Hello,

We sell electronics kits to schools and hobby shops, and we want a beginner's soldering project that moves when it is finished: a small two-wheeled car that follows a dark line on its own, with nothing to program. From above it should read as a cat's head, with ears that light up. We expect to sell 50,000 a year.

It runs indoors on a table, along a black line 15 to 20 mm wide on white paper. On fresh cells it should reach 0.15 to 0.25 m/s on the straight, slow enough for a child to watch it steer. Power is 3 V from two AA cells (IEC R6), which the buyer supplies, and it should draw about 1 W.

Ready to run, it must fit a space of 120 by 120 by 60 mm, and it may weigh 130 g at most without cells. The buyer has a soldering iron, pliers and a small screwdriver, and solders only parts with wire leads. A solder bridge across the supply, or a wheel held by hand, must not burn anything out.

We also want to sell the drive units as spares for our other kits. Their output shaft must therefore be 5.4 mm across with two flats 3.7 mm apart, and they need two 3 mm cross holes, 17.5 mm apart and 20.6 mm along from the shaft.

The complete kit should cost us no more than 3.50 dollars to make. We are a plastics moulder with a small shop for metal contacts, and we buy in circuit boards. Our moulds take two side slides at most, and the assembly benches have hand presses only.

Please send us a proposal.

Kind regards

## Design

**What the line and the table ask**

The loads are small. Two AA cells weigh 46 g, and I aim for a car of about 160 g with them in. The hard cases come from the user: a wheel held still, a short across the supply, and a thumb on the switch. The line sets the sensors, and the speed sets the gearing.

**The circuit board is the chassis**

A moulded tray with a board on top is the obvious layout. A tray 108 mm across and 2 mm thick in ABS adds 9,160 mm² × 2 mm × 1.05 g/cm³ = 19 g, plus a mould and screws. That takes my estimate of 112 g to 131 g, over the limit. So a 1.6 mm FR4 board carries everything, and there is no cover. This also serves the price.

The board is a 108 mm disc with two ears that stay inside the disc's square. The wheels rise through slots of 37.6 by 6 mm. The rim is 4 mm wide, which leaves 1 mm on each side. About 2 mm of board remains outside each slot's rear outer corner, a weak place in the chassis; a drop from the table must show whether the disc has to be made larger, as the tyre leaves under 2 mm to shorten the slot there.

**Two wheels and a foot**

The wheels stand 75 mm apart. The third support is a fixed foot 51 mm ahead of the axle. A castor would swing each time the car corrects its course, and costs more. The foot is an M5 x 30 screw through the board, with a nut below and a domed cap nut on its end. The screw's tip meets the bottom of the cap's thread, so its length sets the foot's height.

The cells lie across the car, 2.5 mm ahead of the axle, so most of their weight gives the tyres grip. The motors lie further forward and keep the nose down. I estimate just over a third of the weight on the foot, 0.54 N. With friction of 0.3 that drags 0.16 N, and at 18.5 mm radius one wheel needs 3 mN m.

**Steering without a program**

Two photoresistors hang 20 mm apart, 5 mm above the paper, each with a clear LED in front. The gap between them is 15 mm, so a 15 to 20 mm line has its edges under them. An LM393 compares them and switches each motor through its own SS8550 transistor. The car weaves along the line, mostly one wheel at a time, which also keeps the current down. Two trimmers balance the sensors, and each ear's red LED lights with its motor.

**From 4,800 rpm to walking pace**

A size 130 motor is cheap and runs on 3 V. At 4,800 rpm a 37 mm wheel on its shaft would run at 9 m/s. With mostly one wheel driving at a time, the car moves at about half its wheels' speed. A reduction of 48 would turn the wheels at 0.19 m/s, but move the car at only 0.1 m/s.

So the reduction is 19.8, which gives 243 rpm without load. Such a gear motor stalls at about 40 mN m with a reduction of 48, so here at 40 × 19.8 / 48 = 16.5 mN m. The foot's drag takes 3 mN m of that, which leaves 243 × (1 - 3 / 16.5) = 199 rpm, and π × 37 mm × 199 / 60 / 2 = 193 mm/s, or 0.19 m/s.

A single worm stage could do this, but it wastes much of the motor's power in sliding, and a child who pushes the car would force the teeth. Spur gears alone need the motors across the car. End to end, two motors with their shafts take 2 × 36.5 = 73 mm, and there are 71 mm between the rims. So each motor lies lengthwise, and its pinion drives a crown gear that turns the motion through 90 degrees. Three spur pairs follow: 24/8 × 30/15 × 30/15 × 28/17 = 19.8.

The unit gives about 5 mN m running and 16.5 mN m at stall, against the 3 mN m needed. At that load the motor draws 0.13 + 0.67 × 3 / 16.5 = 0.25 A, where a reduction of 48 would take 0.18 A. Against a wall the tyres slip first: 0.5 N on a wheel × 0.8 × 18.5 mm = 7 mN m. A hand on the wheel can stall the motor. Then the last mesh carries 16.5 / 7 = 2.4 N. On one tooth 2 mm wide that is about 2.4 / (2 × 0.5 × 0.3) = 8 MPa, while acetal yields at about 60 MPa and moist nylon at about 40 MPa.

**One gearbox for both sides**

The left and right units are the same, turned over, so one set of moulds serves both. Each has two ABS halves, together 37 by 22.5 by 19 mm without the motor's neck. Four pegs locate them and two long tapping screws close them.

The gears run on two 2 mm steel pins, 11.15 mm apart. One is pressed into the inner half. The other is pressed into the output gear and turns with it, so the wheel is borne at two places 17 mm apart. With 0.2 mm of play it leans 0.2 / 17, or 0.7 degrees, which costs 0.2 mm of the 1 mm beside the rim. Acetal gears alternate with nylon ones, so no gear meshes with its own material.

The motor slides into the neck after the box is closed; its 5.2 mm pinion passes a 6.1 mm opening. A clear TPU strap hooks on a lug on each half and pulls the motor home. Screws would need threads in a bought motor.

A foam tape pad of 30 by 16 mm holds each unit under the board. Brackets would use the cross holes, but add parts and screws, so the price decides for tape.

**Moulds with two slides at most**

The gears and gearbox halves need no slides. The lip of each strap lug is formed through a window in the neck. The wheel needs two slides for the tyre's groove, the cell holder one at each end wall, and the strap one on each leg. The gearbox's outer walls have 0.6 degrees of draft. The tyre is a stock 31 x 3 O-ring stretched into its groove.

The cells' minus contacts are plated steel springs, and their plus contacts are the heads of tubular brass rivets, which a hand press sets. Brass tags under two of the rivets take the fuse and the black lead.

**Shorts and held wheels**

A resettable fuse with wire leads holds 0.75 A and trips by 1.3 A; with both motors on, the car takes about 0.6 A. On the board the fuse would leave the two supply pads ahead of it, with just 8.5 mm between them to guard against a bridge. So it lies outside the holder's left end wall, between the plus tag and the red lead. The wall between the cells keeps its tag from the minus tag.

A diode across each motor takes its kick. The diodes are surface-mounted parts, so they come fitted under the board; the program notes their places but does not draw them.

A held motor is 3 V / 0.8 A = 3.75 ohms. Whatever state its transistor is in, the transistor takes at most 3² / (4 × 3.75) = 0.6 W, against a rating of 1 W.

**Wires, assembly and service**

The bench builds the gear motors and rivets the holder. The buyer solders the low parts, then the tall ones, tapes down the holder, solders the fuse to its plus tag, fits the foot, hangs the sensors and sticks on the drives. Each motor's two plugs come up one after the other through a 3 by 6 mm slot and push onto a header. The holder's leads go down through a hole at the rear to pads underneath.

Cells lift out by hand, and plugs pull off. Changing a drive means cutting its tape. So does changing a wheel, because the slot round it stops it from sliding off its shaft.

**Check against the brief**

- Space, 120 by 120 by 60 mm: met, with 108 by 108 mm and about 51 mm to the top of the wire loops.
- Mass, 130 g: 112 g estimated, to be weighed.
- Speed, 0.15 to 0.25 m/s: met on paper, with 0.19 m/s along the line under the foot's drag and mostly one wheel driving.
- Line of 15 to 20 mm: the sensors' spacing suits it; steering is to be tested at this speed.
- Cat's head, nothing to program: met.
- Ears that light up: met, with red LEDs. Blue ones need about 3 V, so they could be dim and fade as the cells run down. Red ones need about 2 V, which leaves up to 1 V for each 51 ohm resistor, or 20 mA.
- Two AA cells, 3 V: met.
- About 1 W: missed on paper. A reduction of 48 and blue LEDs would take 0.3 to 0.44 A on the track; the faster gears add 0.07 A and the red LEDs 0.04 A. That makes 0.41 to 0.55 A, or 1.2 to 1.7 W, to be measured. How much larger LED resistors can save, with the ears and the paper still bright enough, has to be tried. All five take 0.1 A at most, or 0.3 W, so up to 1.4 W would remain: a motor that draws less has to be found too.
- Supply short: not shown yet, and to be tested. The supply pads and all that follows them lie behind the fuse. Even with 1 ohm in the cells, leads and bridge, a short draws 3 V / 1 ohm = 3 A, over twice the 1.3 A that trips it. But until it trips, a bridge behind the switch sends this through contacts for 0.6 A. The trip time, and what the new switch and the cells' springs stand, have to be worked out.
- Held wheel: missed on paper. It takes about 0.7 A, which need not trip the fuse and is above the 0.6 A of the switch's two poles together. With both motors on, the car already takes about that 0.6 A. How long the switch stands a held wheel is to be tested. So is how long the motor stands it: it turns 0.7² × 3.75 = 1.8 W into heat, and the fuse, which holds 0.75 A, may never cut it off. Unless the motors stand that for good, each needs a smaller fuse of its own. The switch must give way to one rated above the 1.3 A at which the fuse trips, which may be larger and dearer; its type and its place on the board have to be worked out.
- Leaded parts only: met.
- Simple tools: to be tested with beginners. Pliers turn the foot's nuts, but its M5 screw has a size 2 cross recess, which a small screwdriver may not fit; then the bench has to fit the foot.
- Spare drive's shaft and cross holes: met, with 5.4 mm and flats 3.7 mm apart, and 3 mm holes 17.5 mm apart, 20.6 mm along from the shaft.
- Two slides and hand presses: met.
- Cost: not costed, so the 3.50 dollars isn't shown; that takes quotes for 50,000 a year. The board as chassis, one drive for both sides, tape and the stock tyre serve it.

Two more weak spots come from my own choices. The switch sits 23 mm behind the axle, so a 2 N push gives 46 N mm against the 28 N mm that holds the nose down; the user must steady the car. The new switch must sit ahead of the axle, or less than 28 / 2 = 14 mm behind it. The tyre also grows to nearly 38 mm when stretched on, which lifts the rear by 0.4 mm but moves the sensors by under 0.1 mm.

The model that follows doesn't have the new switch, larger LED resistors or another motor yet. The switch, the supply short, the held wheel, the power and the cost hold up its release.

design.py (build123d, millimetres) builds the pieces and their assembly, and ends with product, the parts list, where each made piece names the folder of its shop programs. Its other words: bodies: what moves as one, the first standing still; joins: how the copies of a body hold; joints: a tree, each at 0 in the pose drawn; holds_by: the pair that keeps a setting, or hand, or load; stops: copies that meet at the end of a range; couples: gears, screws, belts and cables; rolls: how it runs on the floor; cables: drawn only; order: each copy with the way it comes from, and how far; show: about six seconds of the product at work; along: threaded on before the wire is fixed; carries: the load of its use; yearly: how many are made in a year; spec: the ratings, loads, sizes and flows of such a product; drives: what moves each axis. Part 1 of 2:

FILE: design.py
"""Cat-face line following car: +x is forward, +y left, the origin lies on the floor under the middle of the disc."""

from functools import cache
from math import acos, asin, copysign, cos, degrees, pi, radians, sin, tan

from build123d import *


DRAFT = 0.6
SLOPE = tan(radians(DRAFT))
LEFT, RIGHT = 1, -1
SIDES = (LEFT, RIGHT)

# Chassis
AXLE_X, AXLE_Z = -17, 18.5
DRIVE_Y = 19.7  # seam and motor axis of each gear motor; both lie level on their pads
BOARD_Z, BOARD_T = 30.7, 1.6
DECK_Z = BOARD_Z + BOARD_T
DISC_R = 54
EAR_OUTER = ((29, 45), (40, 46.7), (50.9, 45.2))  # root, middle, tip
EAR_INNER = ((50.9, 45.2), (51.1, 35.5), (46.8, 26))  # tip, middle, root
EAR_WINDOW = ((39.6, 40.6), (46.6, 39.8), (45.3, 36.2))
WHEEL_SLOT, WHEEL_SLOT_AT = (37.6, 6), (-14.2, 37.5)
WIRE_SLOT, WIRE_SLOT_AT = (3, 6), (27.7, 31.2)  # a motor's plugs pass it one after the other
LEAD_HOLE_D, LEAD_HOLE_AT = 3.5, (-38.9, 29.8)
ROUTER_R = 0.5
SKID_X, SKID_D, SKID_HOLE_D = 34, 5, 5.3
SKID_L = 30
CAP_NUT_H, CAP_NUT_DEPTH = 10, 7.7  # DIN 1587 M5
DRIVE_PAD, DRIVE_PAD_X = (30, 16, 1), 8
HOLDER_PAD, PAD_R = (30.5, 52, 2), 1

# Gearbox, in its own frame: x toward the motor, z along the output shaft toward the wheel, z = 0 at the seam
BOX_REAR, BOX_FRONT, BOX_H, BOX_R = -11.2, 25.8, 22.5, 4
HALF_DEPTH, BOX_WALL = 9.5, 1.3
ROOM_DEPTH = HALF_DEPTH - BOX_WALL
NECK_END, NECK_R, NECK_FLAT = 37.3, 11.2, 8.6
TAB_L, TAB_W, TAB_HOLE_D = 5, 5, 2.8
TAB_T_INNER, TAB_T_OUTER = 0.9, 2
CROSS_HOLE_D, CROSS_HOLE_AT = 3, (20.6, 8.75)  # the TT gear motor's mounting holes, 17.5 apart
BOX_SCREW_AT, BOX_SCREW_SINK = (23, 5.5), 0.7
BOX_SCREW_PILOT_D, BOX_SCREW_CLEAR_D, BOX_SCREW_HEAD_D = 1.5, 2.2, 4.1
REAR_PEG_AT, FRONT_PEG_AT = (-8.3, 8.3), (23.9, 9.2)
PEG_D, PEG_H, PEG_HOLE_D = 1.6, 2, 1.6
BOSS_D, PEG_BOSS_D, SCREW_BOSS_D = 4.6, 3.6, 5.1
SPIGOT_D, SPIGOT_H = 4, 1.7
HOOK_X, HOOK_POST, HOOK_LIP, HOOK_W = 31.3, 1.8, 1.4, 6
HOOK_UNDER, HOOK_TOP = 9.8, 10.9
STRAP_T, STRAP_W, STRAP_RING_D = 1, 10, 13.6
STRAP_EYE, STRAP_BAR, STRAP_WINDOW = (9.2, 12.6), 2, (5.2, 7)

# Gear train, 24/8 x 30/15 x 30/15 x 28/17 = 19.8 : 1
MODULE, PRESSURE_ANGLE, BACKLASH = 0.5, 20, 0.1
MOTOR_TEETH, CROWN_TEETH, PINION_TEETH, GEAR_TEETH, LAST_TEETH, OUTPUT_TEETH = 8, 24, 15, 30, 17, 28
SHIFT, SHORT_ADDENDUM = 0.3, 0.6  # profile shift of the motor pinion, and its tip height in mm
PIN_D, PIN_L, PIN_SEAT_D, AXLE_SEAT_D = 2, 18, 1.97, 1.95  # the middle pin is pressed into the inner half, the axle pin into the output gear
PIN_OVER = 0.55  # the blind holes' room for a long pin: ISO 2338 lets this length vary by 0.5 either way
RUNNING_PLAY, END_PLAY = 0.2, 0.15
GEAR_BORE_D, GEAR_HUB_D = PIN_D + RUNNING_PLAY, 4
MIDDLE_X = MODULE * (PINION_TEETH + GEAR_TEETH) / 2 - RUNNING_PLAY / 2  # the load pushes the gears apart on their pins
CROWN_SEAT_Z = -5.5  # the mesh holds the crown gear on this boss, which sets how deep its teeth engage
CROWN_Z, CROWN_DISC_R, CROWN_DISC_T, CROWN_TOP = -4, 7, 1.25, 1.6
CROWN_TIP_Z = -MODULE * (MOTOR_TEETH / 2 + SHIFT - 1)
CROWN_FLANKS = ((5.9, 0.38, 1.08), (6.8, 0.22, 1.66))  # radius, tooth width at the tip and at the root
SECOND_Z, SECOND_T, SECOND_TOP = -0.6, 1.8, 5
THIRD_Z, THIRD_T, THIRD_TOP, THIRD_NOSE_D = 3.4, 1.4, 7.9, 3.4  # at the end of its float it is 0.65 over the motor pinion
OUTPUT_Z, OUTPUT_T = 5.8, 2
CROWN_NOSE_L, THIRD_HUB_D, GATE_R = 0.7, 6.4, 2.7  # the third and output gears run on the nose of the gear below; their gates lie outside it
THRUST_Z = ROOM_DEPTH - END_PLAY  # where the third gear's nose and the output gear's collar face the outer wall
AXLE_PIN_Z = 2 * END_PLAY - ROOM_DEPTH  # the wheel is borne here and in the outer wall, 17 apart
AXLE_SEAT_END = AXLE_PIN_Z + PIN_L + PIN_OVER  # the output gear is pressed on until it meets the second gear's nose, which sets the end play
JOURNAL_D, JOURNAL_END, COLLAR_D = 7, 9.9, 9
SHAFT_D, SHAFT_FLATS, SHAFT_END = 5.4, 3.7, 18.1  # the TT gear motor's output shaft
HUB_PILOT_D, HUB_PILOT_DEPTH = 1.75, 6.3
MOTOR_PINION_L, MOTOR_PINION_Z, ROOT_R = 5.5, 4, 0.15
PINION_COLLAR_L, PINION_BORE_D = 2.5, 1.99  # the collar, as wide as the teeth, takes the knurl; under them the bore is 0.5% tight

# Size 130 motor, in its own frame: shaft along +z from the front face
MOTOR_R, MOTOR_FLAT, MOTOR_L, CAN_L, CAN_T = 10, 7.5, 25, 20.5, 0.5
MOTOR_SHAFT_D, MOTOR_SHAFT_L = 2, 9.5
KNURL_D, KNURL_L, KNURL_RIBS, RIB_R = 2.12, 2, 12, 0.12  # the ribs cut their own grooves in the pinion's collar
NOSE_D, NOSE_L, TAIL_D, TAIL_L, CAP_EDGE_R = 6, 1.6, 10, 2, 1.5
STACK_R, STACK_Z, STACK_L, POLE_W = 6.4, -9.5, 9, 2
COMMUTATOR_R, BRUSH_Z, BRUSH_T, BRUSH_W = 1.8, -22.3, 0.3, 2
TERMINAL_X, TERMINAL_Y = 5.8, -9.6
STRAP_STRETCH = 0.4  # the strap is moulded so much short, and pulls the motor home
STRAP_END = BOX_FRONT + MOTOR_L - STRAP_STRETCH

# Wheel, in its own frame: z outward from the tyre's middle plane
WHEEL_Z = WHEEL_SLOT_AT[1] - DRIVE_Y
TYRE_CORD = 3
TYRE_STRETCH = 0.4  # the groove's radius over the free ring's
TYRE_R = AXLE_Z - TYRE_CORD / 2
RIM_R, RIM_INNER_R, RIM_W = 16.7, 14.2, 4
WEB_Z, WEB_T = -0.8, 1.3
HUB_D, HUB_END, HUB_CAP_D, HUB_TOP = 8.2, -7.6, 6.4, 3.2
STUD_RADII, STUD_D, STUD_HOLE_D, STUD_TOP = (4.6, 9.5), 3.2, 1.3, 4.6
SPOKES, SPOKE_T, SPOKE_TOP = 4, 0.9, 1.6
SOCKET_PLAY = 0.05  # round the shaft
WHEEL_ANGLE = -3 * 360 / OUTPUT_TEETH  # whole teeth, so that the output gear meets the last pinion's gap

# Holder for two AA cells (IEC R6, 14.5 x 50.5), in its own frame: cells along y, underside at z = 0
HOLDER_X = -14.5
HOLDER_Z = DECK_Z + HOLDER_PAD[2]
HOLDER_W, HOLDER_L, HOLDER_H, HOLDER_R = 32, 58, 16, 4
HOLDER_FLOOR, HOLDER_SIDE, HOLDER_END, SIDE_H = 1.1, 1.1, 1.9, 7.6
CELL_X, CELL_Z = 7.75, 8.35
CLIP_FROM, CLIP_TO, CLIP_T = 8, 24, 1.05
CLIP_ROOT, CLIP_TIP = (HOLDER_W / 2 - HOLDER_SIDE + (SIDE_H - HOLDER_FLOOR) * SLOPE, SIDE_H), (13.6, 13.6)  # catches a cell of 13.7 to 14.5 by 0.6 to 1.4, which wall and divider share
CLIP_WINDOW_X = 12.5
DIVIDER_T, DIVIDER_H, DIVIDER_DIP_H = 1.3, 14, 5
DIVIDER_DIP = (20, 9)  # half its length, at the top and at the bottom
DIVIDER_POST = (2, 4.4)
BRIDGE_GAP = 1  # between the divider and the right wall; it is open at the top, so that the bridge wire drops in
FLOOR_SLIT, FLOOR_HOLE_D = (8, 1), 2.6
BRIDGE_SLOT, BRIDGE_SLOT_Z = (1.8, 7.5), 6.5
LEAD_EXIT_D, LEAD_EXIT_AT = 2, (2.75, 4.85)
FUSE_SIZE, FUSE_LEAD_D, FUSE_PITCH = (11.4, 3.1, 6.9), 0.5, 5.1
FUSE_AT = (3.1, HOLDER_L / 2 + 2.05, 5.1)  # the corner of its upper lead, which goes in through the left end wall to the plus tag
FUSE_FROM, FUSE_TAIL = 2.9, -1.1  # from that corner: where the body starts, and where the lower lead ends
RECESS_D, RECESS_PIP = {LEFT: 6.2, RIGHT: 8}, (5, 2, 0.3)  # the blind recess has a low cone in its middle
EYELET_D, EYELET_HOLE_D, EYELET_BORE, EYELET_GRIP = 3, 3.1, 2, 2
EYELET_HEAD, EYELET_RIM, EYELET_EDGE_R = (4.8, 0.5), (5, 0.4), 0.2
PETALS, PETAL_GAP = 6, 0.8  # the setting punch splits the rim
TAG_T, TAG_D, TAG_L, TAG_W, TAG_R, TAG_ANGLE = 0.3, 5.4, 5.4, 2, 0.4, 35
SPRING_WIRE, SPRING_EYE_R, SPRING_BASE_R, SPRING_TIP_R = 0.5, 1.85, 4, 2.8
SPRING_TURNS, SPRING_H, SPRING_STEEL = 4, 8, "spring steel"  # a cell presses it to between 2.6 and 4.4, with 2 to 3.5 N; solid at 2.1
MINUS_EYE, BRIDGE_EYE = 240, 270  # degrees round the eyelet
BRIDGE_LEAN = degrees(asin((SPRING_BASE_R - SPRING_EYE_R) / (2 * CELL_X)))
BRIDGE_RUN = 2 * CELL_X * cos(radians(BRIDGE_LEAN))
END_FACE = HOLDER_L / 2 - HOLDER_END + (CELL_Z - HOLDER_FLOOR) * SLOPE  # inside of an end wall, at the contacts

# Parts on the board: each stands on z = 0, and its leads end 1 mm under the board
GRID, RESISTOR_PITCH = 2.54, 7.62
LEAD_D, LEAD_L = 0.6, BOARD_T + 1
SENSOR_DROP = DECK_Z - 5
LED_D, LED_H, LED_FLANGE = 5, 8.6, (5.8, 1)
TRIMMER = (7, 6.6, 4.9)
SWITCH_W, SWITCH_BASE_H, SWITCH_H, PLUNGER_TOP, SWITCH_STROKE = 7.2, 3.4, 7, 12, 2
HEADER_H, PIN_SQUARE, PLUG_H = 2.5, 0.64, 12
SOCKET_SQUARE = 0.62  # between the plug's contact leaves
CAPACITOR_R, CAPACITOR_H, SLEEVE_T = 2.7, 11.2, 0.2
PHOTORESISTOR_H = 2
PAIR = [(-GRID / 2, 0), (GRID / 2, 0)]
LEADS = {  # drill, and the leads in the order of their numbers
    "resistor": (0.8, [(-RESISTOR_PITCH / 2, 0), (RESISTOR_PITCH / 2, 0)]),
    "led": (0.9, PAIR),
    "photoresistor": (0.8, [(-1.7, 0), (1.7, 0)]),
    "capacitor": (0.8, [(-1, 0), (1, 0)]),
    "header": (1, PAIR),
    "transistor": (0.8, [(-GRID, 0), (0, 0), (GRID, 0)]),
    "trimmer": (0.8, [(-GRID, -GRID / 2), (0, GRID / 2), (GRID, -GRID / 2)]),
    "switch": (0.9, [(x, y) for y in (2.5, -2.5) for x in (-2, 0, 2)]),
    "comparator": (0.8, [((1.5 - k) * GRID * row, 1.5 * GRID * row) for row in (1, -1) for k in range(4)]),
}


def both(left, right, kind, x, y, angle, mirrored=0):
    """A part on the left and its twin on the right, which is turned further by mirrored."""
    return {left: (kind, x, y, angle), right: (kind, x, -y, angle + mirrored)}


PARTS = {  # reference: kind, x, y, angle
    "U1": ("comparator", 19.2, 0, 0),
    "SW1": ("switch", -40, 0, 90),
    "D5": ("led", -39.4, 17.8, 180),
    "R11": ("resistor", -38.6, -14, 0),
    **both("RV1", "RV2", "trimmer", 29, 9.9, 90),
    **both("R1", "R2", "resistor", 43.5, 5, 0),
    **both("R3", "R4", "resistor", 19.4, 34.3, 90, 180),
    **both("R5", "R6", "resistor", 15.5, 34.3, 90, 180),
    **both("R7", "R8", "resistor", 24.1, 19.6, 90, 180),
    **both("R9", "R10", "resistor", 28.7, 19.6, 90, 180),
    **both("R12", "R13", "photoresistor", 38.8, 10, 90, 180),
    **both("Q1", "Q2", "transistor", 9.8, 32.5, 0),
    **both("C1", "C2", "capacitor", 39, 19.6, 90, 180),
    **both("J1", "J2", "header", 30.6, WIRE_SLOT_AT[1], 90, 180),
    **both("D1", "D2", "led", 48.1, 42.3, -90, 180),
    **both("D3", "D4", "led", 44.5, 9.9, 0),
}
SUPPLY_PADS = ((-33, -22.5), (-30, -30.5))  # plus and minus, on the copper side
DIODE_AT = (34, WIRE_SLOT_AT[1])  # surface-mounted under the board
WIRE_D = 1.4

ON_BASE = (Align.CENTER, Align.CENTER, Align.MIN)
UNDER_BASE = (Align.CENTER, Align.CENTER, Align.MAX)


def mirrored_pair(x, y):
    return [(x, y), (x, -y)]


def polar(r, angle):
    return r * cos(radians(angle)), r * sin(radians(angle))


def seat(ref):
    """Where a part stands on the board."""
    _, x, y, angle = PARTS[ref]
    return Location((x, y, DECK_Z), (0, 0, angle))


def lead_places(ref):
    return [tuple((seat(ref) * Pos(*lead)).position)[:2] for lead in LEADS[PARTS[ref][0]][1]]


# ---------------------------------------------------------------- board and pads


def board_outline():
    with BuildSketch() as outline:
        Circle(DISC_R)
        with BuildSketch(mode=Mode.PRIVATE) as ear:
            with BuildLine():
                ThreePointArc(*EAR_OUTER)
                ThreePointArc(*EAR_INNER)
                Line(EAR_INNER[-1], EAR_OUTER[0])
            make_face()
        add([ear.sketch, mirror(ear.sketch, Plane.XZ, mode=Mode.PRIVATE)])
        fillet(outline.vertices().filter_by(lambda v: abs(v.Y) > 1), 2 * ROUTER_R)
        with BuildSketch(mode=Mode.PRIVATE) as cutouts:
            Polygon(*EAR_WINDOW[::-1], align=None)
            with Locations(WHEEL_SLOT_AT):
                Rectangle(*WHEEL_SLOT)
            with Locations(WIRE_SLOT_AT):
                Rectangle(*WIRE_SLOT)
            fillet(cutouts.vertices(), ROUTER_R)
            mirror(about=Plane.XZ)
        add(cutouts.sketch, mode=Mode.SUBTRACT)
    return outline.sketch


def make_board():
    with BuildPart() as board:
        extrude(board_outline(), BOARD_T, dir=(0, 0, 1))
        with Locations(*mirrored_pair(*LEAD_HOLE_AT)):
            Hole(LEAD_HOLE_D / 2)
        with Locations((SKID_X, 0)):
            Hole(SKID_HOLE_D / 2)
        for kind, (drill, _) in LEADS.items():
            with Locations(*[place for ref in PARTS if PARTS[ref][0] == kind for place in lead_places(ref)]):
                Hole(drill / 2)
    return board.part


def foam_pad(length, width, thickness):
    with BuildPart() as pad:
        with BuildSketch():
            RectangleRounded(length, width, PAD_R)
        extrude(amount=thickness)
    return pad.part


def make_drive_pad():
    return foam_pad(*DRIVE_PAD)


def make_holder_pad():
    return foam_pad(*HOLDER_PAD)


def make_cap_nut():
    with BuildPart() as nut:
        with BuildSketch():
            RegularPolygon(4, 6, major_radius=False)
        extrude(amount=4)
        Cylinder(3.75, CAP_NUT_H - 3.75, align=ON_BASE)
        with Locations((0, 0, CAP_NUT_H - 3.75)):
            Sphere(3.75, arc_size1=0, align=ON_BASE)
        Cylinder(SKID_D / 2, CAP_NUT_DEPTH, align=ON_BASE, mode=Mode.SUBTRACT)
    return nut.part


# ---------------------------------------------------------------- gearbox housing


def flatted(radius, flat):
    """A circle with two flats at y = +-flat: motor and output shaft."""
    with BuildSketch() as section:
        Circle(radius)
        Rectangle(3 * radius, 2 * flat, mode=Mode.INTERSECT)
    return section.sketch


def cored_hole(diameter, depth):
    """A hole that rises from z = 0 and narrows by the draft, to its diameter at the far end."""
    return Solid.make_cone(diameter / 2 + depth * SLOPE, diameter / 2, depth)


def box_outline(inset=0.0):
    with BuildSketch() as outline:
        with Locations(((BOX_REAR + BOX_FRONT) / 2, 0)):
            Rectangle(BOX_FRONT - BOX_REAR - 2 * inset, BOX_H - 2 * inset)
        fillet(outline.vertices().group_by(Axis.X)[0], BOX_R - inset)
    return outline.sketch


def cradle(radius, flat, start, end):
    """Half of the motor's section along x, with draft on both ends."""
    with BuildPart() as half:
        with BuildSketch(Plane.XZ):
            Polygon((start, 0), (end, 0), (end - flat * SLOPE, flat), (start + flat * SLOPE, flat), align=None)
        extrude(amount=radius + 1, both=True)
        Cylinder(radius, 4 * end, rotation=(0, 90, 0), mode=Mode.INTERSECT)
    return half.part


def gear_room():
    """The hollow of a half, round its corner bosses."""
    with BuildPart() as room:
        extrude(box_outline(BOX_WALL), ROOM_DEPTH, taper=DRAFT)
        fillet(room.edges().group_by(Axis.Z)[-1], 0.5)
        for place, diameter in ((REAR_PEG_AT, PEG_BOSS_D), (FRONT_PEG_AT, SCREW_BOSS_D), (CROSS_HOLE_AT, SCREW_BOSS_D), (BOX_SCREW_AT, SCREW_BOSS_D)):
            with Locations(*mirrored_pair(*place)):
                Cone(diameter / 2, diameter / 2 + ROOM_DEPTH * SLOPE, ROOM_DEPTH, align=ON_BASE, mode=Mode.SUBTRACT)
    return room.solids().sort_by(SortBy.VOLUME)[-1]


def half_shell(tab_thickness):
    """What both halves share, from the seam at z = 0 up: walls, neck, strap hook, tab and cross holes."""
    with BuildPart() as shell:
        extrude(box_outline(), HALF_DEPTH, taper=DRAFT)
        fillet(shell.edges().group_by(Axis.Z)[-1], 0.4)
        add(cradle(NECK_R, NECK_FLAT, BOX_FRONT - BOX_WALL, NECK_END))
        add(gear_room(), mode=Mode.SUBTRACT)
        add(cradle(MOTOR_R + 0.1, MOTOR_FLAT + 0.1, BOX_FRONT - MOTOR_FLAT * SLOPE, NECK_END + 1), mode=Mode.SUBTRACT)
        with Locations((BOX_FRONT, 0, 0)):
            Cylinder(NOSE_D / 2 + 0.05, 2 * NOSE_L, rotation=(0, 90, 0), mode=Mode.SUBTRACT)
        # The hook's front is a ramp for the strap; its lip is moulded through a window in the neck
        with BuildSketch(Plane.XZ):
            Polygon((HOOK_X, NECK_FLAT), (HOOK_X + HOOK_POST + 1, NECK_FLAT), (HOOK_X + HOOK_POST - 1, HOOK_TOP), (HOOK_X - HOOK_LIP, HOOK_TOP),
                    (HOOK_X - HOOK_LIP, HOOK_UNDER), (HOOK_X, HOOK_UNDER), align=None)
        extrude(amount=HOOK_W / 2, both=True)
        add(hook_window(), mode=Mode.SUBTRACT)
        with BuildSketch():
            with Locations((BOX_REAR - TAB_L / 2 + 0.25, 0)):
                RectangleRounded(TAB_L + 0.5, TAB_W, 0.4)
            with Locations((BOX_REAR - TAB_L / 2, 0)):
                Circle(TAB_HOLE_D / 2, mode=Mode.SUBTRACT)
        extrude(amount=tab_thickness)
        with Locations(*mirrored_pair(*CROSS_HOLE_AT)):
            add(cored_hole(CROSS_HOLE_D, HALF_DEPTH), mode=Mode.SUBTRACT)
    return shell.part


def hook_window():
    with BuildPart() as window:
        with Locations((HOOK_X, 0, MOTOR_FLAT - 1)):
            Box(HOOK_LIP + 0.3, HOOK_W + 0.6, HOOK_UNDER - MOTOR_FLAT + 1, align=(Align.MAX, Align.CENTER, Align.MIN))
    return window.part


def make_inner_half():
    """Lies below the seam, with the axle pin's bearing, the middle pin's seat and the four pegs."""
    with BuildPart() as half:
        add(half_shell(TAB_T_INNER), rotation=(180, 0, 0))
        for x, top, bore in ((0, SECOND_Z - END_PLAY, GEAR_BORE_D), (MIDDLE_X, CROWN_SEAT_Z, PIN_SEAT_D)):
            with BuildSketch(Plane.XY.offset(-ROOM_DEPTH)):
                with Locations((x, 0)):
                    Circle(BOSS_D / 2)
            extrude(amount=ROOM_DEPTH + top, taper=DRAFT)
            with Locations((x, 0, top)):
                CounterSinkHole(bore / 2, bore / 2 + 0.3, ROOM_DEPTH + top, 90)
        with Locations(*mirrored_pair(*REAR_PEG_AT), *mirrored_pair(*FRONT_PEG_AT)):
            Cylinder(PEG_D / 2, PEG_H, align=ON_BASE)
        chamfer(half.edges().group_by(Axis.Z)[-1], 0.3)
        with Locations(*mirrored_pair(*BOX_SCREW_AT)):
            add(cored_hole(BOX_SCREW_PILOT_D, ROOM_DEPTH), rotation=(180, 0, 0), mode=Mode.SUBTRACT)
            CounterSinkHole(BOX_SCREW_PILOT_D / 2, BOX_SCREW_PILOT_D / 2 + 0.35, 0.5, 90)
    return half.part


def make_outer_half():
    """Lies above the seam, and bears the output shaft and the middle pin's end."""
    with BuildPart() as half:
        add(half_shell(TAB_T_OUTER))
        with Locations((MIDDLE_X, 0, HALF_DEPTH)):
            Cylinder(SPIGOT_D / 2, SPIGOT_H, align=ON_BASE)
        fillet(half.edges().group_by(Axis.Z)[-1], 0.3)
        with Locations(Location((MIDDLE_X, 0, ROOM_DEPTH), (180, 0, 0))):
            CounterSinkHole(PIN_D / 2 + 0.03, PIN_D / 2 + 0.3, PIN_L + PIN_OVER - 2 * ROOM_DEPTH, 90)
        with Locations(Location((0, 0, ROOM_DEPTH), (180, 0, 0))):
            CounterSinkHole((JOURNAL_D + RUNNING_PLAY) / 2, JOURNAL_D / 2 + 0.4, BOX_WALL, 90)
        with Locations(*mirrored_pair(*REAR_PEG_AT)):
            add(cored_hole(PEG_HOLE_D, ROOM_DEPTH), mode=Mode.SUBTRACT)
        with Locations(*mirrored_pair(*FRONT_PEG_AT)):
            add(cored_hole(PEG_HOLE_D, HALF_DEPTH), mode=Mode.SUBTRACT)
        with Locations(*mirrored_pair(*BOX_SCREW_AT)):
            add(cored_hole(BOX_SCREW_CLEAR_D, HALF_DEPTH), mode=Mode.SUBTRACT)
            with Locations((0, 0, HALF_DEPTH)):
                Hole(BOX_SCREW_HEAD_D / 2, BOX_SCREW_SINK)
    return half.part


def strap_section(grow=0.0):
    """The inside of the strap's U (grow = 0) or its outside: along the neck, over the can and round the end cap."""
    start, step, end = HOOK_X - STRAP_BAR, NECK_END + 1.2, STRAP_END + grow
    side = [(start, NECK_FLAT + 0.1 + grow), (step, NECK_FLAT + grow), (end, MOTOR_FLAT + 0.1 + grow)]
    with BuildSketch() as section:
        Polygon(*[(x, -z) for x, z in side], *side[::-1], align=None)
        fillet(section.vertices().group_by(Axis.X)[-1], CAP_EDGE_R + grow)
    return Plane.XZ * section.sketch


def make_strap():
    with BuildPart() as strap:
        extrude(strap_section(STRAP_T), STRAP_EYE[1], both=True)
        extrude(strap_section(), STRAP_EYE[1], both=True, mode=Mode.SUBTRACT)
        with BuildSketch():
            with Locations((HOOK_X - STRAP_BAR, 0)):
                RectangleRounded(*STRAP_EYE, 1.5, align=(Align.MIN, Align.CENTER))
            with Locations((HOOK_X, 0)):
                Rectangle(MOTOR_L, STRAP_W, align=(Align.MIN, Align.CENTER))
                RectangleRounded(*STRAP_WINDOW, 0.5, align=(Align.MIN, Align.CENTER), mode=Mode.SUBTRACT)
        extrude(amount=HOOK_TOP, both=True, mode=Mode.INTERSECT)
        with Locations(Plane.YZ.offset(STRAP_END)):
            Cylinder(STRAP_RING_D / 2, STRAP_T, align=ON_BASE)
            Cylinder(TAIL_D / 2 + 0.1, STRAP_T, align=ON_BASE, mode=Mode.SUBTRACT)
    return strap.part


# ---------------------------------------------------------------- gears, each at its height in the gearbox


@cache
def spur(teeth, shift=0.0, addendum=MODULE):
    """An involute gear's outline, with a tooth on +x."""
    pitch, angle = MODULE * teeth / 2, radians(PRESSURE_ANGLE)
    base, root, tip = pitch * cos(angle), pitch - MODULE * (1.25 - shift), pitch + addendum
    thickness = MODULE * (pi / 2 + 2 * shift * tan(angle)) - BACKLASH / 2

    def half_width(r):
        roll = acos(min(base / r, 1))
        return degrees(thickness / (2 * pitch) + tan(angle) - angle - tan(roll) + roll)

    foot = max(base, root)
    flank = (foot, (foot + tip) / 2, tip)
    with BuildSketch() as tooth:
        with BuildLine():
            for side in SIDES:
                ThreePointArc(*[polar(r, side * half_width(r)) for r in flank])
                Line((0, 0), polar(foot, side * half_width(foot)))
            Line(polar(tip, -half_width(tip)), polar(tip, half_width(tip)))
        make_face()
        Circle(root - 0.2, mode=Mode.SUBTRACT)
    with BuildSketch() as outline:
        Circle(root)
        with PolarLocations(0, teeth):
            add(tooth.sketch)
    return outline.sketch


def toothed(outline, bottom, top):
    return extrude(Pos(0, 0, bottom) * outline, top - bottom, dir=(0, 0, 1), mode=Mode.PRIVATE)


def make_motor_pinion():
    with BuildPart() as pinion:
        with BuildSketch() as outline:
            add(spur(MOTOR_TEETH, SHIFT, SHORT_ADDENDUM))
            fillet(outline.vertices().group_by(SortBy.DISTANCE, tol_digits=3)[0], ROOT_R)
        extrude(amount=MOTOR_PINION_L)
        Cylinder(MODULE * MOTOR_TEETH / 2 + SHORT_ADDENDUM, PINION_COLLAR_L, align=ON_BASE)
        with Locations(Rot(180, 0, 0)):
            CounterSinkHole(PINION_BORE_D / 2, PINION_BORE_D / 2 + 0.3, MOTOR_PINION_L, 90)
    return pinion.part


def make_crown_gear():
    face = CROWN_Z + CROWN_DISC_T
    with BuildPart() as tooth:
        for radius, tip, root in CROWN_FLANKS:
            with BuildSketch(Plane.YZ.offset(radius)):
                Polygon((-root / 2, face), (root / 2, face), (tip / 2, CROWN_TIP_Z), (-tip / 2, CROWN_TIP_Z), align=None)
        loft(ruled=True)
    with BuildPart() as gear:
        with Locations((0, 0, CROWN_Z)):
            Cylinder(CROWN_DISC_R, CROWN_DISC_T, align=ON_BASE)
            Cylinder(GEAR_HUB_D / 2, CROWN_Z - CROWN_SEAT_Z, align=UNDER_BASE)
        with PolarLocations(0, CROWN_TEETH):
            add(tooth.part)
        add(toothed(spur(PINION_TEETH), face, CROWN_TOP))
        with Locations((0, 0, CROWN_TOP)):
            Cylinder(GEAR_HUB_D / 2, CROWN_NOSE_L, align=ON_BASE)
        Hole(GEAR_BORE_D / 2)
    return gear.part


def make_second_gear():
    with BuildPart() as gear:
        add(toothed(spur(GEAR_TEETH), SECOND_Z, SECOND_Z + SECOND_T))
        add(toothed(spur(PINION_TEETH), SECOND_Z + SECOND_T, SECOND_TOP))
        with Locations((0, 0, SECOND_TOP)):
            Cylinder(GEAR_HUB_D / 2, OUTPUT_Z - END_PLAY - SECOND_TOP, align=ON_BASE)
        Hole(GEAR_BORE_D / 2)
    return gear.part


def make_third_gear():
    with BuildPart() as gear:
        add(toothed(spur(GEAR_TEETH), THIRD_Z, THIRD_Z + THIRD_T))
        add(toothed(spur(LAST_TEETH), THIRD_Z + THIRD_T, THIRD_TOP))
        with Locations((0, 0, THIRD_Z)):
            Cylinder(THIRD_HUB_D / 2, THIRD_Z - CROWN_TOP - CROWN_NOSE_L - END_PLAY, align=UNDER_BASE)
            Cylinder(THIRD_NOSE_D / 2, THRUST_Z - THIRD_Z, align=ON_BASE)
        Hole(GEAR_BORE_D / 2)
    return gear.part


def make_output_gear():
    """With the axle pin in its hub it is one shaft, which runs in both halves."""
    top = OUTPUT_Z + OUTPUT_T
    with BuildPart() as gear:
        add(toothed(spur(OUTPUT_TEETH), OUTPUT_Z, top))
        with Locations((0, 0, top)):
            Cylinder(COLLAR_D / 2, THRUST_Z - top, align=ON_BASE)
            Cylinder(JOURNAL_D / 2, JOURNAL_END - top, align=ON_BASE)
        extrude(Pos(0, 0, JOURNAL_END) * flatted(SHAFT_D / 2, SHAFT_FLATS / 2), SHAFT_END - JOURNAL_END)
        chamfer(gear.edges().group_by(Axis.Z)[-1], 0.3)
        with Locations((0, 0, SHAFT_END)):
            Hole(HUB_PILOT_D / 2, HUB_PILOT_DEPTH)
        with Locations(Location((0, 0, OUTPUT_Z), (180, 0, 0))):
            CounterSinkHole(AXLE_SEAT_D / 2, AXLE_SEAT_D / 2 + 0.3, AXLE_SEAT_END - OUTPUT_Z, 90)
    return gear.part


# ---------------------------------------------------------------- wheel


def make_wheel():
    web_top, socket_end = WEB_Z + WEB_T, SHAFT_END - WHEEL_Z
    with BuildPart() as wheel:
        with BuildSketch(Plane.XZ) as section:
            Polygon((0, HUB_END), (HUB_D / 2 - 0.1, HUB_END), (HUB_D / 2, WEB_Z), (RIM_INNER_R - 0.2, WEB_Z), (RIM_INNER_R, -RIM_W / 2), (RIM_R, -RIM_W / 2),
                    (RIM_R, RIM_W / 2), (RIM_INNER_R, RIM_W / 2), (RIM_INNER_R - 0.2, web_top), (HUB_D / 2, web_top), (HUB_CAP_D / 2, web_top + 0.8),
                    (HUB_CAP_D / 2 - 0.05, HUB_TOP), (0, HUB_TOP), align=None)
            fillet(section.vertices().filter_by(lambda v: v.X > RIM_INNER_R - 1 and v.X < RIM_R - 1), 0.4)
            with Locations((TYRE_R + TYRE_STRETCH, 0)):
                Circle(TYRE_CORD / 2, mode=Mode.SUBTRACT)
        revolve(axis=Axis.Z)
        with BuildSketch(Plane.XY.offset(web_top)):
            with PolarLocations(STUD_RADII[0], SPOKES):
                Rectangle(RIM_INNER_R + 0.5 - STUD_RADII[0], SPOKE_T, align=(Align.MIN, Align.CENTER))
        extrude(amount=SPOKE_TOP - web_top, taper=DRAFT)
        for radius in STUD_RADII:
            with BuildSketch(Plane.XY.offset(web_top)):
                with PolarLocations(radius, SPOKES):
                    Circle(STUD_D / 2 + 0.05)
            extrude(amount=STUD_TOP - web_top, taper=DRAFT)
            with Locations((0, 0, STUD_TOP)), PolarLocations(radius, SPOKES):
                add(cored_hole(STUD_HOLE_D, STUD_TOP - web_top), rotation=(180, 0, 0), mode=Mode.SUBTRACT)
        mouth = SOCKET_PLAY + (socket_end - HUB_END) * SLOPE  # the flats drive the wheel, and the screw only draws it onto the shaft's end
        extrude(Pos(0, 0, HUB_END) * flatted(SHAFT_D / 2 + mouth, SHAFT_FLATS / 2 + mouth), socket_end - HUB_END, taper=DRAFT, mode=Mode.SUBTRACT)
        chamfer(wheel.faces().sort_by(Axis.Z)[0].inner_wires()[0].edges(), 0.3)
        Hole(1.2)
    return wheel.part


def make_tyre():
    """A stock O-ring, drawn free; the groove stretches it by 2.4%, which carries the drive."""
    with BuildPart() as tyre:
        Torus(TYRE_R, TYRE_CORD / 2)
    return tyre.part


# ---------------------------------------------------------------- motor, bought as one unit


def can_tabs():
    with BuildPart() as tabs:
        with Locations((0, 0, -CAN_L)), PolarLocations(MOTOR_R - 0.6, 2):
            Box(0.8, 2.6, 2, align=UNDER_BASE)
    return tabs.part


def make_motor_can():
    with BuildPart() as can:
        extrude(flatted(MOTOR_R, MOTOR_FLAT), -CAN_L)
        fillet(can.edges().group_by(Axis.Z)[-1], 0.7)
        extrude(Pos(0, 0, -CAN_T) * flatted(MOTOR_R - CAN_T, MOTOR_FLAT - CAN_T), -CAN_L, mode=Mode.SUBTRACT)
        Cylinder(NOSE_D / 2, NOSE_L, align=ON_BASE)
        add(can_tabs())
        Hole(MOTOR_SHAFT_D / 2 + 0.02)
    return can.part


def make_motor_magnet():
    with BuildPart() as magnet:
        with BuildSketch(Plane.XY.offset(STACK_Z)):
            Circle(MOTOR_R - CAN_T)
            Circle(STACK_R + 0.3, mode=Mode.SUBTRACT)
            Rectangle(MOTOR_R, 12, align=(Align.MIN, Align.CENTER), mode=Mode.INTERSECT)
        extrude(amount=STACK_L / 2 + 2, both=True)
    return magnet.part


def brush_section(side):
    path = [(COMMUTATOR_R, 2), (COMMUTATOR_R, -2), (TERMINAL_X, -5), (TERMINAL_X, TERMINAL_Y - 1)]
    with BuildSketch() as section:
        Polygon(*[(side * x, y) for x, y in path + [(x + BRUSH_T, y) for x, y in path[::-1]]][::side], align=None)
    return Pos(0, 0, BRUSH_Z) * section.sketch


def make_motor_brush():
    """Leaf and solder tab in one; the second is the same leaf turned over."""
    with BuildPart() as brush:
        extrude(Pos(0, 0, -BRUSH_Z) * brush_section(LEFT), BRUSH_W / 2, both=True)
        with Locations(Location((TERMINAL_X, TERMINAL_Y, 0), (0, 90, 0))):
            Hole(0.5)
    return brush.part


def make_motor_cap():
    with BuildPart() as cap:
        extrude(Pos(0, 0, -CAN_L) * flatted(MOTOR_R, MOTOR_FLAT), CAN_L - MOTOR_L)
        fillet(cap.edges().group_by(Axis.Z)[0], CAP_EDGE_R)
        extrude(Pos(0, 0, 1 - MOTOR_L) * flatted(MOTOR_R - 1.6, MOTOR_FLAT - 1.4), MOTOR_L, mode=Mode.SUBTRACT)
        with Locations((0, 0, -MOTOR_L)):
            Cylinder(TAIL_D / 2, TAIL_L, align=UNDER_BASE)
        with Locations((0, 0, -CAN_L)), PolarLocations(MOTOR_R, 2):
            Box(2, 2.6, 2, align=UNDER_BASE, mode=Mode.SUBTRACT)
        for side in SIDES:
            extrude(brush_section(side), BRUSH_W / 2, both=True, mode=Mode.SUBTRACT)
        Hole(MOTOR_SHAFT_D / 2 + 0.02, MOTOR_L + TAIL_L)
    return cap.part


def make_motor_rotor():
    """Shaft with its knurl, three-pole stack, thrust collar and commutator."""
    with BuildPart() as rotor:
        with BuildSketch(Plane.XY.offset(STACK_Z)):
            Circle(STACK_R)
            Circle(STACK_R - 0.9, mode=Mode.SUBTRACT)
            with PolarLocations(STACK_R, 3, 60):
                Rectangle(3, 1.6, mode=Mode.SUBTRACT)
            with PolarLocations(STACK_R / 2 - 0.3, 3):
                Rectangle(STACK_R - 0.6, POLE_W)
            Circle(2)
        extrude(amount=STACK_L / 2, both=True)
        with Locations((0, 0, MOTOR_SHAFT_L)):
            Cylinder(MOTOR_SHAFT_D / 2, MOTOR_SHAFT_L + MOTOR_L + TAIL_L + 0.3, align=UNDER_BASE)
        with BuildSketch(Plane.XY.offset(MOTOR_PINION_Z)):
            with PolarLocations(KNURL_D / 2 - RIB_R, KNURL_RIBS):
                Circle(RIB_R)
        extrude(amount=KNURL_L)
        with Locations((0, 0, -CAN_T - 0.1)):
            Cylinder(1.6, 1.5, align=UNDER_BASE)
        with Locations((0, 0, 1.1 - MOTOR_L)):
            Cylinder(COMMUTATOR_R, 6, align=ON_BASE)
    return rotor.part


def make_motor_coil():
    with BuildPart() as coil:
        with BuildSketch(Plane.YZ.offset(2.2)):
            with Locations((0, STACK_Z)):
                RectangleRounded(POLE_W + 3.2, STACK_L + 3.2, 1.8)
                Rectangle(POLE_W, STACK_L, mode=Mode.SUBTRACT)
        extrude(amount=2.5)
    return coil.part


# ---------------------------------------------------------------- cell holder


def clip_window():
    """The room under a clip, down through the floor, by which its underside is moulded."""
    with BuildPart() as window:
        with BuildSketch(Plane.XZ.offset(-CLIP_FROM)):
            with BuildLine():
                Polyline(CLIP_TIP, (CLIP_WINDOW_X, 0), (CLIP_ROOT[0] + SIDE_H * SLOPE, 0), CLIP_ROOT)
                TangentArc(CLIP_ROOT, CLIP_TIP, tangent=(-2 * SLOPE, 1))
            make_face()
        extrude(amount=CLIP_TO - CLIP_FROM, dir=(0, 1, 0))
        mirror(about=Plane.XZ)
        mirror(about=Plane.YZ)
    return window.part


def holder_clips():
    outer_root, outer_tip = (HOLDER_W / 2 - SIDE_H * SLOPE, SIDE_H), (CLIP_TIP[0] + CLIP_T, CLIP_TIP[1] + CLIP_T / 4)
    with BuildPart() as clips:
        with BuildSketch(Plane.XZ):
            with BuildLine():
                TangentArc(CLIP_ROOT, CLIP_TIP, tangent=(-2 * SLOPE, 1))
                TangentArc(outer_root, outer_tip, tangent=(-2 * SLOPE, 1))
                Line(CLIP_ROOT, outer_root)
                Line(CLIP_TIP, outer_tip)
            make_face()
        extrude(amount=HOLDER_L / 2, dir=(0, 1, 0))
        with BuildSketch(Plane.YZ) as side_view:
            Polygon((CLIP_FROM, SIDE_H), (CLIP_TO, SIDE_H), (CLIP_TO - 0.5, outer_tip[1] + 0.1), (CLIP_FROM + 2, outer_tip[1] + 0.1), align=None)
            fillet(side_view.vertices().group_by(Axis.Y)[-1], 1.5)
        extrude(amount=HOLDER_W, mode=Mode.INTERSECT)
        mirror(about=Plane.XZ)
        mirror(about=Plane.YZ)
    return clips.part


def end_wall(side):
    """The outside of an end wall, z outward; x runs forward on the right wall and rearward on the left."""
    return Plane(origin=(0, side * HOLDER_L / 2, 0), x_dir=(-side, 0, 0), z_dir=(0, side, 0))


def end_wall_cuts(side):
    """Eyelet holes and their recesses, the leads' way out (left) and the slot at the bridge wire (right)."""
    wall = HOLDER_L / 2 - END_FACE
    # x on the wall, what the eyelet clamps beside the wall, and whether there is an eyelet
    contacts = {LEFT: ((CELL_X, TAG_T + SPRING_WIRE, True), (-CELL_X, TAG_T, True)), RIGHT: ((-CELL_X, SPRING_WIRE, True), (CELL_X, SPRING_WIRE, False))}
    with BuildPart() as cuts:
        for x, clamped, eyelet in contacts[side]:
            depth = wall + clamped - EYELET_GRIP
            with Locations(end_wall(side) * Pos(x, CELL_Z)):
                Cylinder(RECESS_D[side] / 2, depth, align=UNDER_BASE)
                if eyelet:
                    Cylinder(EYELET_HOLE_D / 2, HOLDER_END + 0.1, align=UNDER_BASE)
                else:
                    with Locations((0, 0, -depth)):
                        Cone(RECESS_PIP[0] / 2, RECESS_PIP[1] / 2, RECESS_PIP[2], align=ON_BASE, mode=Mode.SUBTRACT)
        if side == LEFT:
            with Locations(*[end_wall(side) * Pos(s * LEAD_EXIT_AT[0], LEAD_EXIT_AT[1]) for s in SIDES]):
                Cylinder(LEAD_EXIT_D / 2, HOLDER_END + 0.1, align=UNDER_BASE)
        else:
            with Locations(end_wall(side) * Pos(0, BRIDGE_SLOT_Z)):
                Box(*BRIDGE_SLOT, HOLDER_END + 0.1, align=UNDER_BASE)
    return cuts.part


def make_holder():
    half_w, inner_l = HOLDER_W / 2, HOLDER_L / 2 - HOLDER_END

    def end_at(z):
        return inner_l + (z - HOLDER_FLOOR) * SLOPE

    with BuildPart() as divider:
        with BuildSketch(Plane.YZ):
            free_end, (dip_top, dip_bottom) = BRIDGE_GAP - inner_l, DIVIDER_DIP
            Polygon((free_end, HOLDER_FLOOR), (inner_l + 0.5, HOLDER_FLOOR), (inner_l + 0.5, DIVIDER_H), (dip_top, DIVIDER_H), (dip_bottom, DIVIDER_DIP_H),
                    (-dip_bottom, DIVIDER_DIP_H), (-dip_top, DIVIDER_H), (free_end + DIVIDER_H * SLOPE, DIVIDER_H), align=None)
        extrude(amount=DIVIDER_T, both=True)
        with BuildSketch(Plane.XZ):
            with Locations((0, HOLDER_FLOOR)):
                Trapezoid(DIVIDER_T, HOLDER_H, 90 - DRAFT, align=(Align.CENTER, Align.MIN))
        extrude(amount=HOLDER_L, both=True, mode=Mode.INTERSECT)
    with BuildPart() as holder:
        with BuildSketch(Plane.XZ) as end_view:
            Trapezoid(HOLDER_W, HOLDER_H, 90 - DRAFT, align=(Align.CENTER, Align.MIN))
            fillet(end_view.vertices().group_by(Axis.Y)[-1], HOLDER_R)
        extrude(amount=HOLDER_L / 2, both=True)
        with BuildSketch(Plane.XY.offset(HOLDER_FLOOR)):
            Rectangle(HOLDER_W - 2 * HOLDER_SIDE, 2 * inner_l)
        extrude(amount=HOLDER_H, taper=-DRAFT, mode=Mode.SUBTRACT)
        with BuildSketch(Plane.YZ):
            Polygon((-end_at(SIDE_H), SIDE_H), (end_at(SIDE_H), SIDE_H), (end_at(HOLDER_H), HOLDER_H), (-end_at(HOLDER_H), HOLDER_H), align=None)
        extrude(amount=half_w, both=True, mode=Mode.SUBTRACT)
        add(clip_window(), mode=Mode.SUBTRACT)  # windows in the floor
        add(holder_clips())
        add(divider.part)
        with BuildSketch(Plane.XY.offset(HOLDER_FLOOR)):
            Circle(DIVIDER_POST[0] / 2)
        extrude(amount=DIVIDER_POST[1], taper=DRAFT)
        for side in SIDES:
            add(end_wall_cuts(side), mode=Mode.SUBTRACT)
        with Locations((CELL_X, 0, HOLDER_FLOOR), (-CELL_X, 0, HOLDER_FLOOR)):
            CounterSinkHole(FLOOR_HOLE_D / 2, FLOOR_HOLE_D / 2 + 0.4, HOLDER_FLOOR, 90)
        with Locations((CELL_X, inner_l), (-CELL_X, inner_l)):
            Box(*FLOOR_SLIT, HOLDER_FLOOR, align=(Align.CENTER, Align.MAX, Align.MIN), mode=Mode.SUBTRACT)
    return holder.part


def eyelet(length):
    """Its head stands on z = 0, and the shank points down."""
    with BuildPart() as piece:
        Cylinder(EYELET_HEAD[0] / 2, EYELET_HEAD[1], align=ON_BASE)
        fillet(piece.edges().filter_by(GeomType.CIRCLE), EYELET_EDGE_R)
        Cylinder(EYELET_D / 2, length, align=UNDER_BASE)
        Hole(EYELET_BORE / 2)
    return piece.part


def make_eyelet():
    with BuildPart() as piece:
        add(eyelet(EYELET_GRIP))
        with BuildSketch(Plane.XY.offset(-EYELET_GRIP)):
            Circle(EYELET_RIM[0] / 2)
            Circle(EYELET_BORE / 2, mode=Mode.SUBTRACT)
            with PolarLocations(EYELET_RIM[0] / 2, PETALS):
                Polygon((0, -PETAL_GAP / 2), (0, PETAL_GAP / 2), ((EYELET_D - EYELET_RIM[0]) / 2 + 0.05, 0), align=None, mode=Mode.SUBTRACT)
        extrude(amount=-EYELET_RIM[1])
    return piece.part


def make_solder_tag():
    with BuildPart() as tag:
        with BuildSketch() as outline:
            Circle(TAG_D / 2)
            with Locations((TAG_L / 2, 0)):
                Rectangle(TAG_L, TAG_W)
            fillet(outline.vertices().filter_by(lambda v: v.X > 0), TAG_R)
            Circle(EYELET_HOLE_D / 2, mode=Mode.SUBTRACT)
        extrude(amount=TAG_T)
    return tag.part


def contact_spring(flat_part):
    """Wire that lies flat on the wall up to (0, -SPRING_BASE_R), and from there winds anticlockwise into a cone."""
    count = 12 * SPRING_TURNS
    cone = [(*polar(SPRING_BASE_R + (SPRING_TIP_R - SPRING_BASE_R) * k / count, 30 * k - 90), SPRING_H * k / count) for k in range(count + 1)]
    with BuildLine() as coils:
        Spline(*cone, tangents=[(1, 0, 0), (1, 0, SPRING_H / SPRING_TURNS / (2 * pi * SPRING_TIP_R))], tangent_scalars=(1, 1))
    with BuildPart() as spring:
        for stretch in [*flat_part, coils.edge()]:
            path = Pos(0, 0, SPRING_WIRE / 2) * stretch
            with BuildSketch(Plane(path @ 0, x_dir=(0, 0, 1), z_dir=path % 0)):
                Circle(SPRING_WIRE / 2)
            sweep(path=path)
    return spring.part


def make_minus_spring():
    """An eye for the eyelet, a flat half turn out to the base coil, and the cone; drawn free, as the holder is empty."""
    with BuildLine() as flat_part:
        CenterArc((0, 0), SPRING_EYE_R, 90 - MINUS_EYE, MINUS_EYE)
        TangentArc((0, SPRING_EYE_R), (0, -SPRING_BASE_R), tangent=(-1, 0))
    return contact_spring(flat_part.edges())


def make_bridge_spring():
    """The same cone, whose tail runs across to an eye at the other cell's plus contact: it puts the cells in series."""
    with BuildLine() as flat_part:
        CenterArc((-BRIDGE_RUN, SPRING_EYE_R - SPRING_BASE_R), SPRING_EYE_R, 270 - BRIDGE_EYE, BRIDGE_EYE)
        Line((-BRIDGE_RUN, -SPRING_BASE_R), (0, -SPRING_BASE_R))
    return contact_spring(flat_part.edges())

# ---------------------------------------------------------------- bought parts on the board


def leads(kind, top, bottom=-LEAD_L):
    with BuildPart() as wires:
        with Locations(*[(x, y, bottom) for x, y in LEADS[kind][1]]):
            Cylinder(LEAD_D / 2, top - bottom, align=ON_BASE)
    return wires.part


def make_resistor():
    with BuildPart() as resistor:
        with BuildSketch() as section:
            Polygon((-3, 0), (3, 0), (3, 1.2), (1.7, 1.2), (1.3, 1), (-1.3, 1), (-1.7, 1.2), (-3, 1.2), align=None)
            fillet(section.vertices().filter_by(lambda v: abs(v.X) > 2 and v.Y > 1), 0.7)
        revolve(axis=Axis.X)
    with BuildPart() as piece:
        with BuildLine(Plane.XZ) as path:
            FilletPolyline((-RESISTOR_PITCH / 2, -LEAD_L), (-RESISTOR_PITCH / 2, 1.2), (RESISTOR_PITCH / 2, 1.2), (RESISTOR_PITCH / 2, -LEAD_L), radius=0.6)
        with BuildSketch(Plane((-RESISTOR_PITCH / 2, 0, -LEAD_L))):
            Circle(LEAD_D / 2)
        sweep(path=path.line)
        add(Pos(0, 0, 1.2) * resistor.part)
    return piece.part


def led_body():
    with BuildPart() as body:
        Cylinder(LED_D / 2, LED_H, align=ON_BASE)
        fillet(body.edges().group_by(Axis.Z)[-1], LED_D / 2 - 0.05)
        Cylinder(LED_FLANGE[0] / 2, LED_FLANGE[1], align=ON_BASE)
    return body.part


def make_red_led():
    with BuildPart() as led:
        add(led_body())
        add(leads("led", 0))
    return led.part


def make_floor_led():
    with BuildPart() as led:
        with Locations((0, 0, LED_H - SENSOR_DROP)):
            add(led_body(), rotation=(180, 0, 0))
    return led.part


def make_photoresistor():
    with BuildPart() as cell:
        extrude(Pos(0, 0, -SENSOR_DROP) * flatted(2.55, 2.15), PHOTORESISTOR_H)
    return cell.part


def long_lead(body_h):
    """Reaches from a sensor near the floor up through the board."""
    with BuildPart() as lead:
        with Locations((0, 0, body_h - SENSOR_DROP)):
            Cylinder(LEAD_D / 2, SENSOR_DROP - body_h + 0.5, align=ON_BASE)
    return lead.part


def make_floor_led_lead():
    return long_lead(LED_H)


def make_photoresistor_lead():
    return long_lead(PHOTORESISTOR_H)


def capacitor_body(inset):
    with BuildPart() as body:
        with BuildSketch(Plane.XZ) as section:
            Rectangle(CAPACITOR_R - inset, CAPACITOR_H - inset, align=Align.MIN)
            fillet(section.vertices().group_by(Axis.X)[-1].sort_by(Axis.Y)[-1], 0.6 - inset)
            with Locations((CAPACITOR_R + 0.3, 1.9)):
                Circle(0.6 + inset, mode=Mode.SUBTRACT)
        revolve(axis=Axis.Z)
    return body.part


def make_capacitor():
    with BuildPart() as can:
        add(capacitor_body(SLEEVE_T))
        add(leads("capacitor", 0))
    return can.part


def make_capacitor_sleeve():
    with BuildPart() as sleeve:
        add(capacitor_body(0))
        add(capacitor_body(SLEEVE_T), mode=Mode.SUBTRACT)
        Hole(CAPACITOR_R - 0.8)
    return sleeve.part


def make_transistor():
    """TO-92, its flat toward -y, on spread leads."""
    with BuildPart() as transistor:
        with BuildSketch(Plane.XY.offset(2.7)):
            Circle(2.35)
            with Locations((0, -1.3)):
                Rectangle(6, 2, align=(Align.CENTER, Align.MAX), mode=Mode.SUBTRACT)
        extrude(amount=4.6)
        with BuildSketch(Plane.XZ):
            for x, _ in LEADS["transistor"][1]:
                path = [(x, -LEAD_L), (x, 0.5), (x / 2, 2), (x / 2, 2.8)]
                Polygon(*[(u + 0.23, z) for u, z in path], *[(u - 0.23, z) for u, z in path[::-1]], align=None)
        extrude(amount=0.23, both=True)
    return transistor.part


def make_comparator():
    """DIP-8, pin 1 at the front left."""
    with BuildPart() as chip:
        with BuildSketch(Plane.XY.offset(2.6)):
            Rectangle(9.3, 6.4)
        extrude(amount=1.7, both=True, taper=7)
        with Locations((4.65, 0, 4.3)):
            Hole(0.8, 0.6)
        with Locations((3.3, 2, 4.3)):
            Hole(0.4, 0.15)
    return chip.part


def make_comparator_pin():
    with BuildPart() as pin:
        Box(1.5, 0.26, 2.6, align=ON_BASE)
        Box(0.55, 0.26, LEAD_L, align=UNDER_BASE)
        with Locations((0, 0.13, 2.73)):
            Box(1.5, 1.5 * GRID + 0.13 - 3.2, 0.26, align=(Align.CENTER, Align.MAX, Align.MAX))
    return pin.part


def make_trimmer():
    """Type 3362P."""
    with BuildPart() as case:
        Box(*TRIMMER, align=ON_BASE)
        fillet(case.edges().filter_by(Axis.Z), 0.3)
        with Locations((0, TRIMMER[1] / 2, 0)), GridLocations(2.2, 1, 3, 1):
            Box(0.7, 0.6, TRIMMER[2], align=ON_BASE, mode=Mode.SUBTRACT)
        with Locations((0, 0, TRIMMER[2])):
            Hole(1.6, 2)
            with Locations((-2.3, 2.1)):
                Hole(0.4, 0.2)
        add(leads("trimmer", 0))
    return case.part


def make_trimmer_rotor():
    with BuildPart() as rotor:
        Cylinder(1.57, 2, align=UNDER_BASE)
        Box(2.8, 0.55, 1, align=UNDER_BASE, mode=Mode.SUBTRACT)
        Box(0.55, 2, 1, align=UNDER_BASE, mode=Mode.SUBTRACT)
    return rotor.part


def switch_catches():
    with BuildPart() as catches:
        with Locations((0, 0, 1)), GridLocations(1, SWITCH_W - 0.5, 1, 2):
            Box(2.8, 0.5, SWITCH_BASE_H - 1, align=ON_BASE)
    return catches.part


def make_switch_base():
    with BuildPart() as base:
        Box(SWITCH_W, SWITCH_W, SWITCH_BASE_H, align=ON_BASE)
        add(switch_catches(), mode=Mode.SUBTRACT)
        with Locations((0, 0, SWITCH_BASE_H)):
            Box(4.5, 4.5, SWITCH_STROKE, align=UNDER_BASE, mode=Mode.SUBTRACT)
        add(leads("switch", 0))
    return base.part


def make_switch_cover():
    with BuildPart() as cover:
        with Locations((0, 0, SWITCH_BASE_H)):
            Box(SWITCH_W, SWITCH_W, SWITCH_H - SWITCH_BASE_H, align=ON_BASE)
            fillet(cover.edges().group_by(Axis.Z)[-1], 0.3)
            Box(4.5, 4.5, SWITCH_H - SWITCH_BASE_H - 0.8, align=ON_BASE, mode=Mode.SUBTRACT)
            Box(3.9, 3.9, SWITCH_H, align=ON_BASE, mode=Mode.SUBTRACT)
        add(switch_catches())
        with Locations((0, 0, 1.6)), GridLocations(1.1, SWITCH_W - 0.5, 2, 2):
            Box(0.5, 0.5, SWITCH_BASE_H - 1.6, align=ON_BASE, mode=Mode.SUBTRACT)
    return cover.part


def make_switch_plunger():
    with BuildPart() as plunger:
        with Locations((0, 0, SWITCH_BASE_H)):
            Box(4.4, 4.4, SWITCH_H - SWITCH_BASE_H - 0.8, align=ON_BASE)
            Box(3.8, 3.8, SWITCH_H + SWITCH_STROKE - SWITCH_BASE_H, align=ON_BASE)
            Box(2.4, 1.8, PLUNGER_TOP - SWITCH_BASE_H, align=ON_BASE)
        with Locations((0, 0, PLUNGER_TOP)):
            Box(3, 2.2, 1.7, align=UNDER_BASE)
        chamfer(plunger.edges().group_by(Axis.Z)[-1], 0.3)
        with Locations((0, 1.9, SWITCH_H)), GridLocations(1.3, 1, 2, 1):
            Box(0.9, 1, 1.3, align=ON_BASE, mode=Mode.SUBTRACT)
    return plunger.part


def make_fuse():
    """Its upper lead reaches in to the holder's plus tag, and its lower one takes the red lead."""
    reach = FUSE_AT[1] - END_FACE + TAG_T
    with BuildPart() as body:
        with Locations((FUSE_FROM, 0, -FUSE_PITCH / 2)):
            Box(*FUSE_SIZE, align=(Align.MIN, Align.CENTER, Align.CENTER))
        fillet(body.edges().filter_by(Axis.Y), 1)
        with Locations(Location((FUSE_TAIL, 0, -FUSE_PITCH), (0, 90, 0))):
            Cylinder(FUSE_LEAD_D / 2, FUSE_FROM - FUSE_TAIL + 0.5, align=ON_BASE)
    with BuildPart() as fuse:
        with BuildLine() as path:
            FilletPolyline((0, -reach), (0, 0), (FUSE_FROM + 0.5, 0), radius=0.6)
        with BuildSketch(Plane((0, -reach, 0), x_dir=(1, 0, 0), z_dir=(0, 1, 0))):
            Circle(FUSE_LEAD_D / 2)
        sweep(path=path.line)
        add(body.part)
    return fuse.part


def make_header():
    with BuildPart() as header:
        with BuildSketch() as outline:
            with Locations(*PAIR):
                Rectangle(GRID, GRID)
            chamfer(outline.vertices(), 0.4)
        extrude(amount=HEADER_H)
        with Locations(*[(x, y, -LEAD_L) for x, y in PAIR]):
            Box(PIN_SQUARE, PIN_SQUARE, LEAD_L + HEADER_H + 6, align=ON_BASE)
    return header.part


def make_plug():
    """The one-way socket on a jumper wire, for a 0.64 mm square pin."""
    with BuildPart() as plug:
        Box(GRID - 0.04, GRID - 0.04, PLUG_H, align=ON_BASE)
        Box(SOCKET_SQUARE, SOCKET_SQUARE, 6.5, align=ON_BASE, mode=Mode.SUBTRACT)
        with Locations((0, 0, PLUG_H)):
            Box(1.7, 1.7, 3, align=UNDER_BASE, mode=Mode.SUBTRACT)
        with Locations((0, -GRID / 2, 5)):
            Box(1.4, 0.7, 2, align=ON_BASE, mode=Mode.SUBTRACT)
            Box(1.4, 0.3, 5.5, align=ON_BASE, mode=Mode.SUBTRACT)
    return plug.part


# ---------------------------------------------------------------- bought fasteners


def pan_screw(d, length, head_d, head_h, point):
    with BuildPart() as screw:
        with BuildSketch(Plane.XZ):
            with BuildLine():
                Polyline((0, head_h), (0, -length), (point[0] / 2, -length), (d / 2, point[1] - length), (d / 2, 0), (head_d / 2, 0), (head_d / 2, 0.45 * head_h))
                TangentArc((0, head_h), (head_d / 2, 0.45 * head_h), tangent=(1, 0))
            make_face()
        revolve(axis=Axis.Z)
        for angle in (0, 90):
            with BuildSketch(Plane.XZ.rotated((0, 0, angle))):
                Polygon((-0.28 * head_d, head_h), (-0.08 * head_d, 0.25 * head_h), (0.08 * head_d, 0.25 * head_h), (0.28 * head_d, head_h), align=None)
            extrude(amount=0.06 * head_d, both=True, mode=Mode.SUBTRACT)
    return screw.part
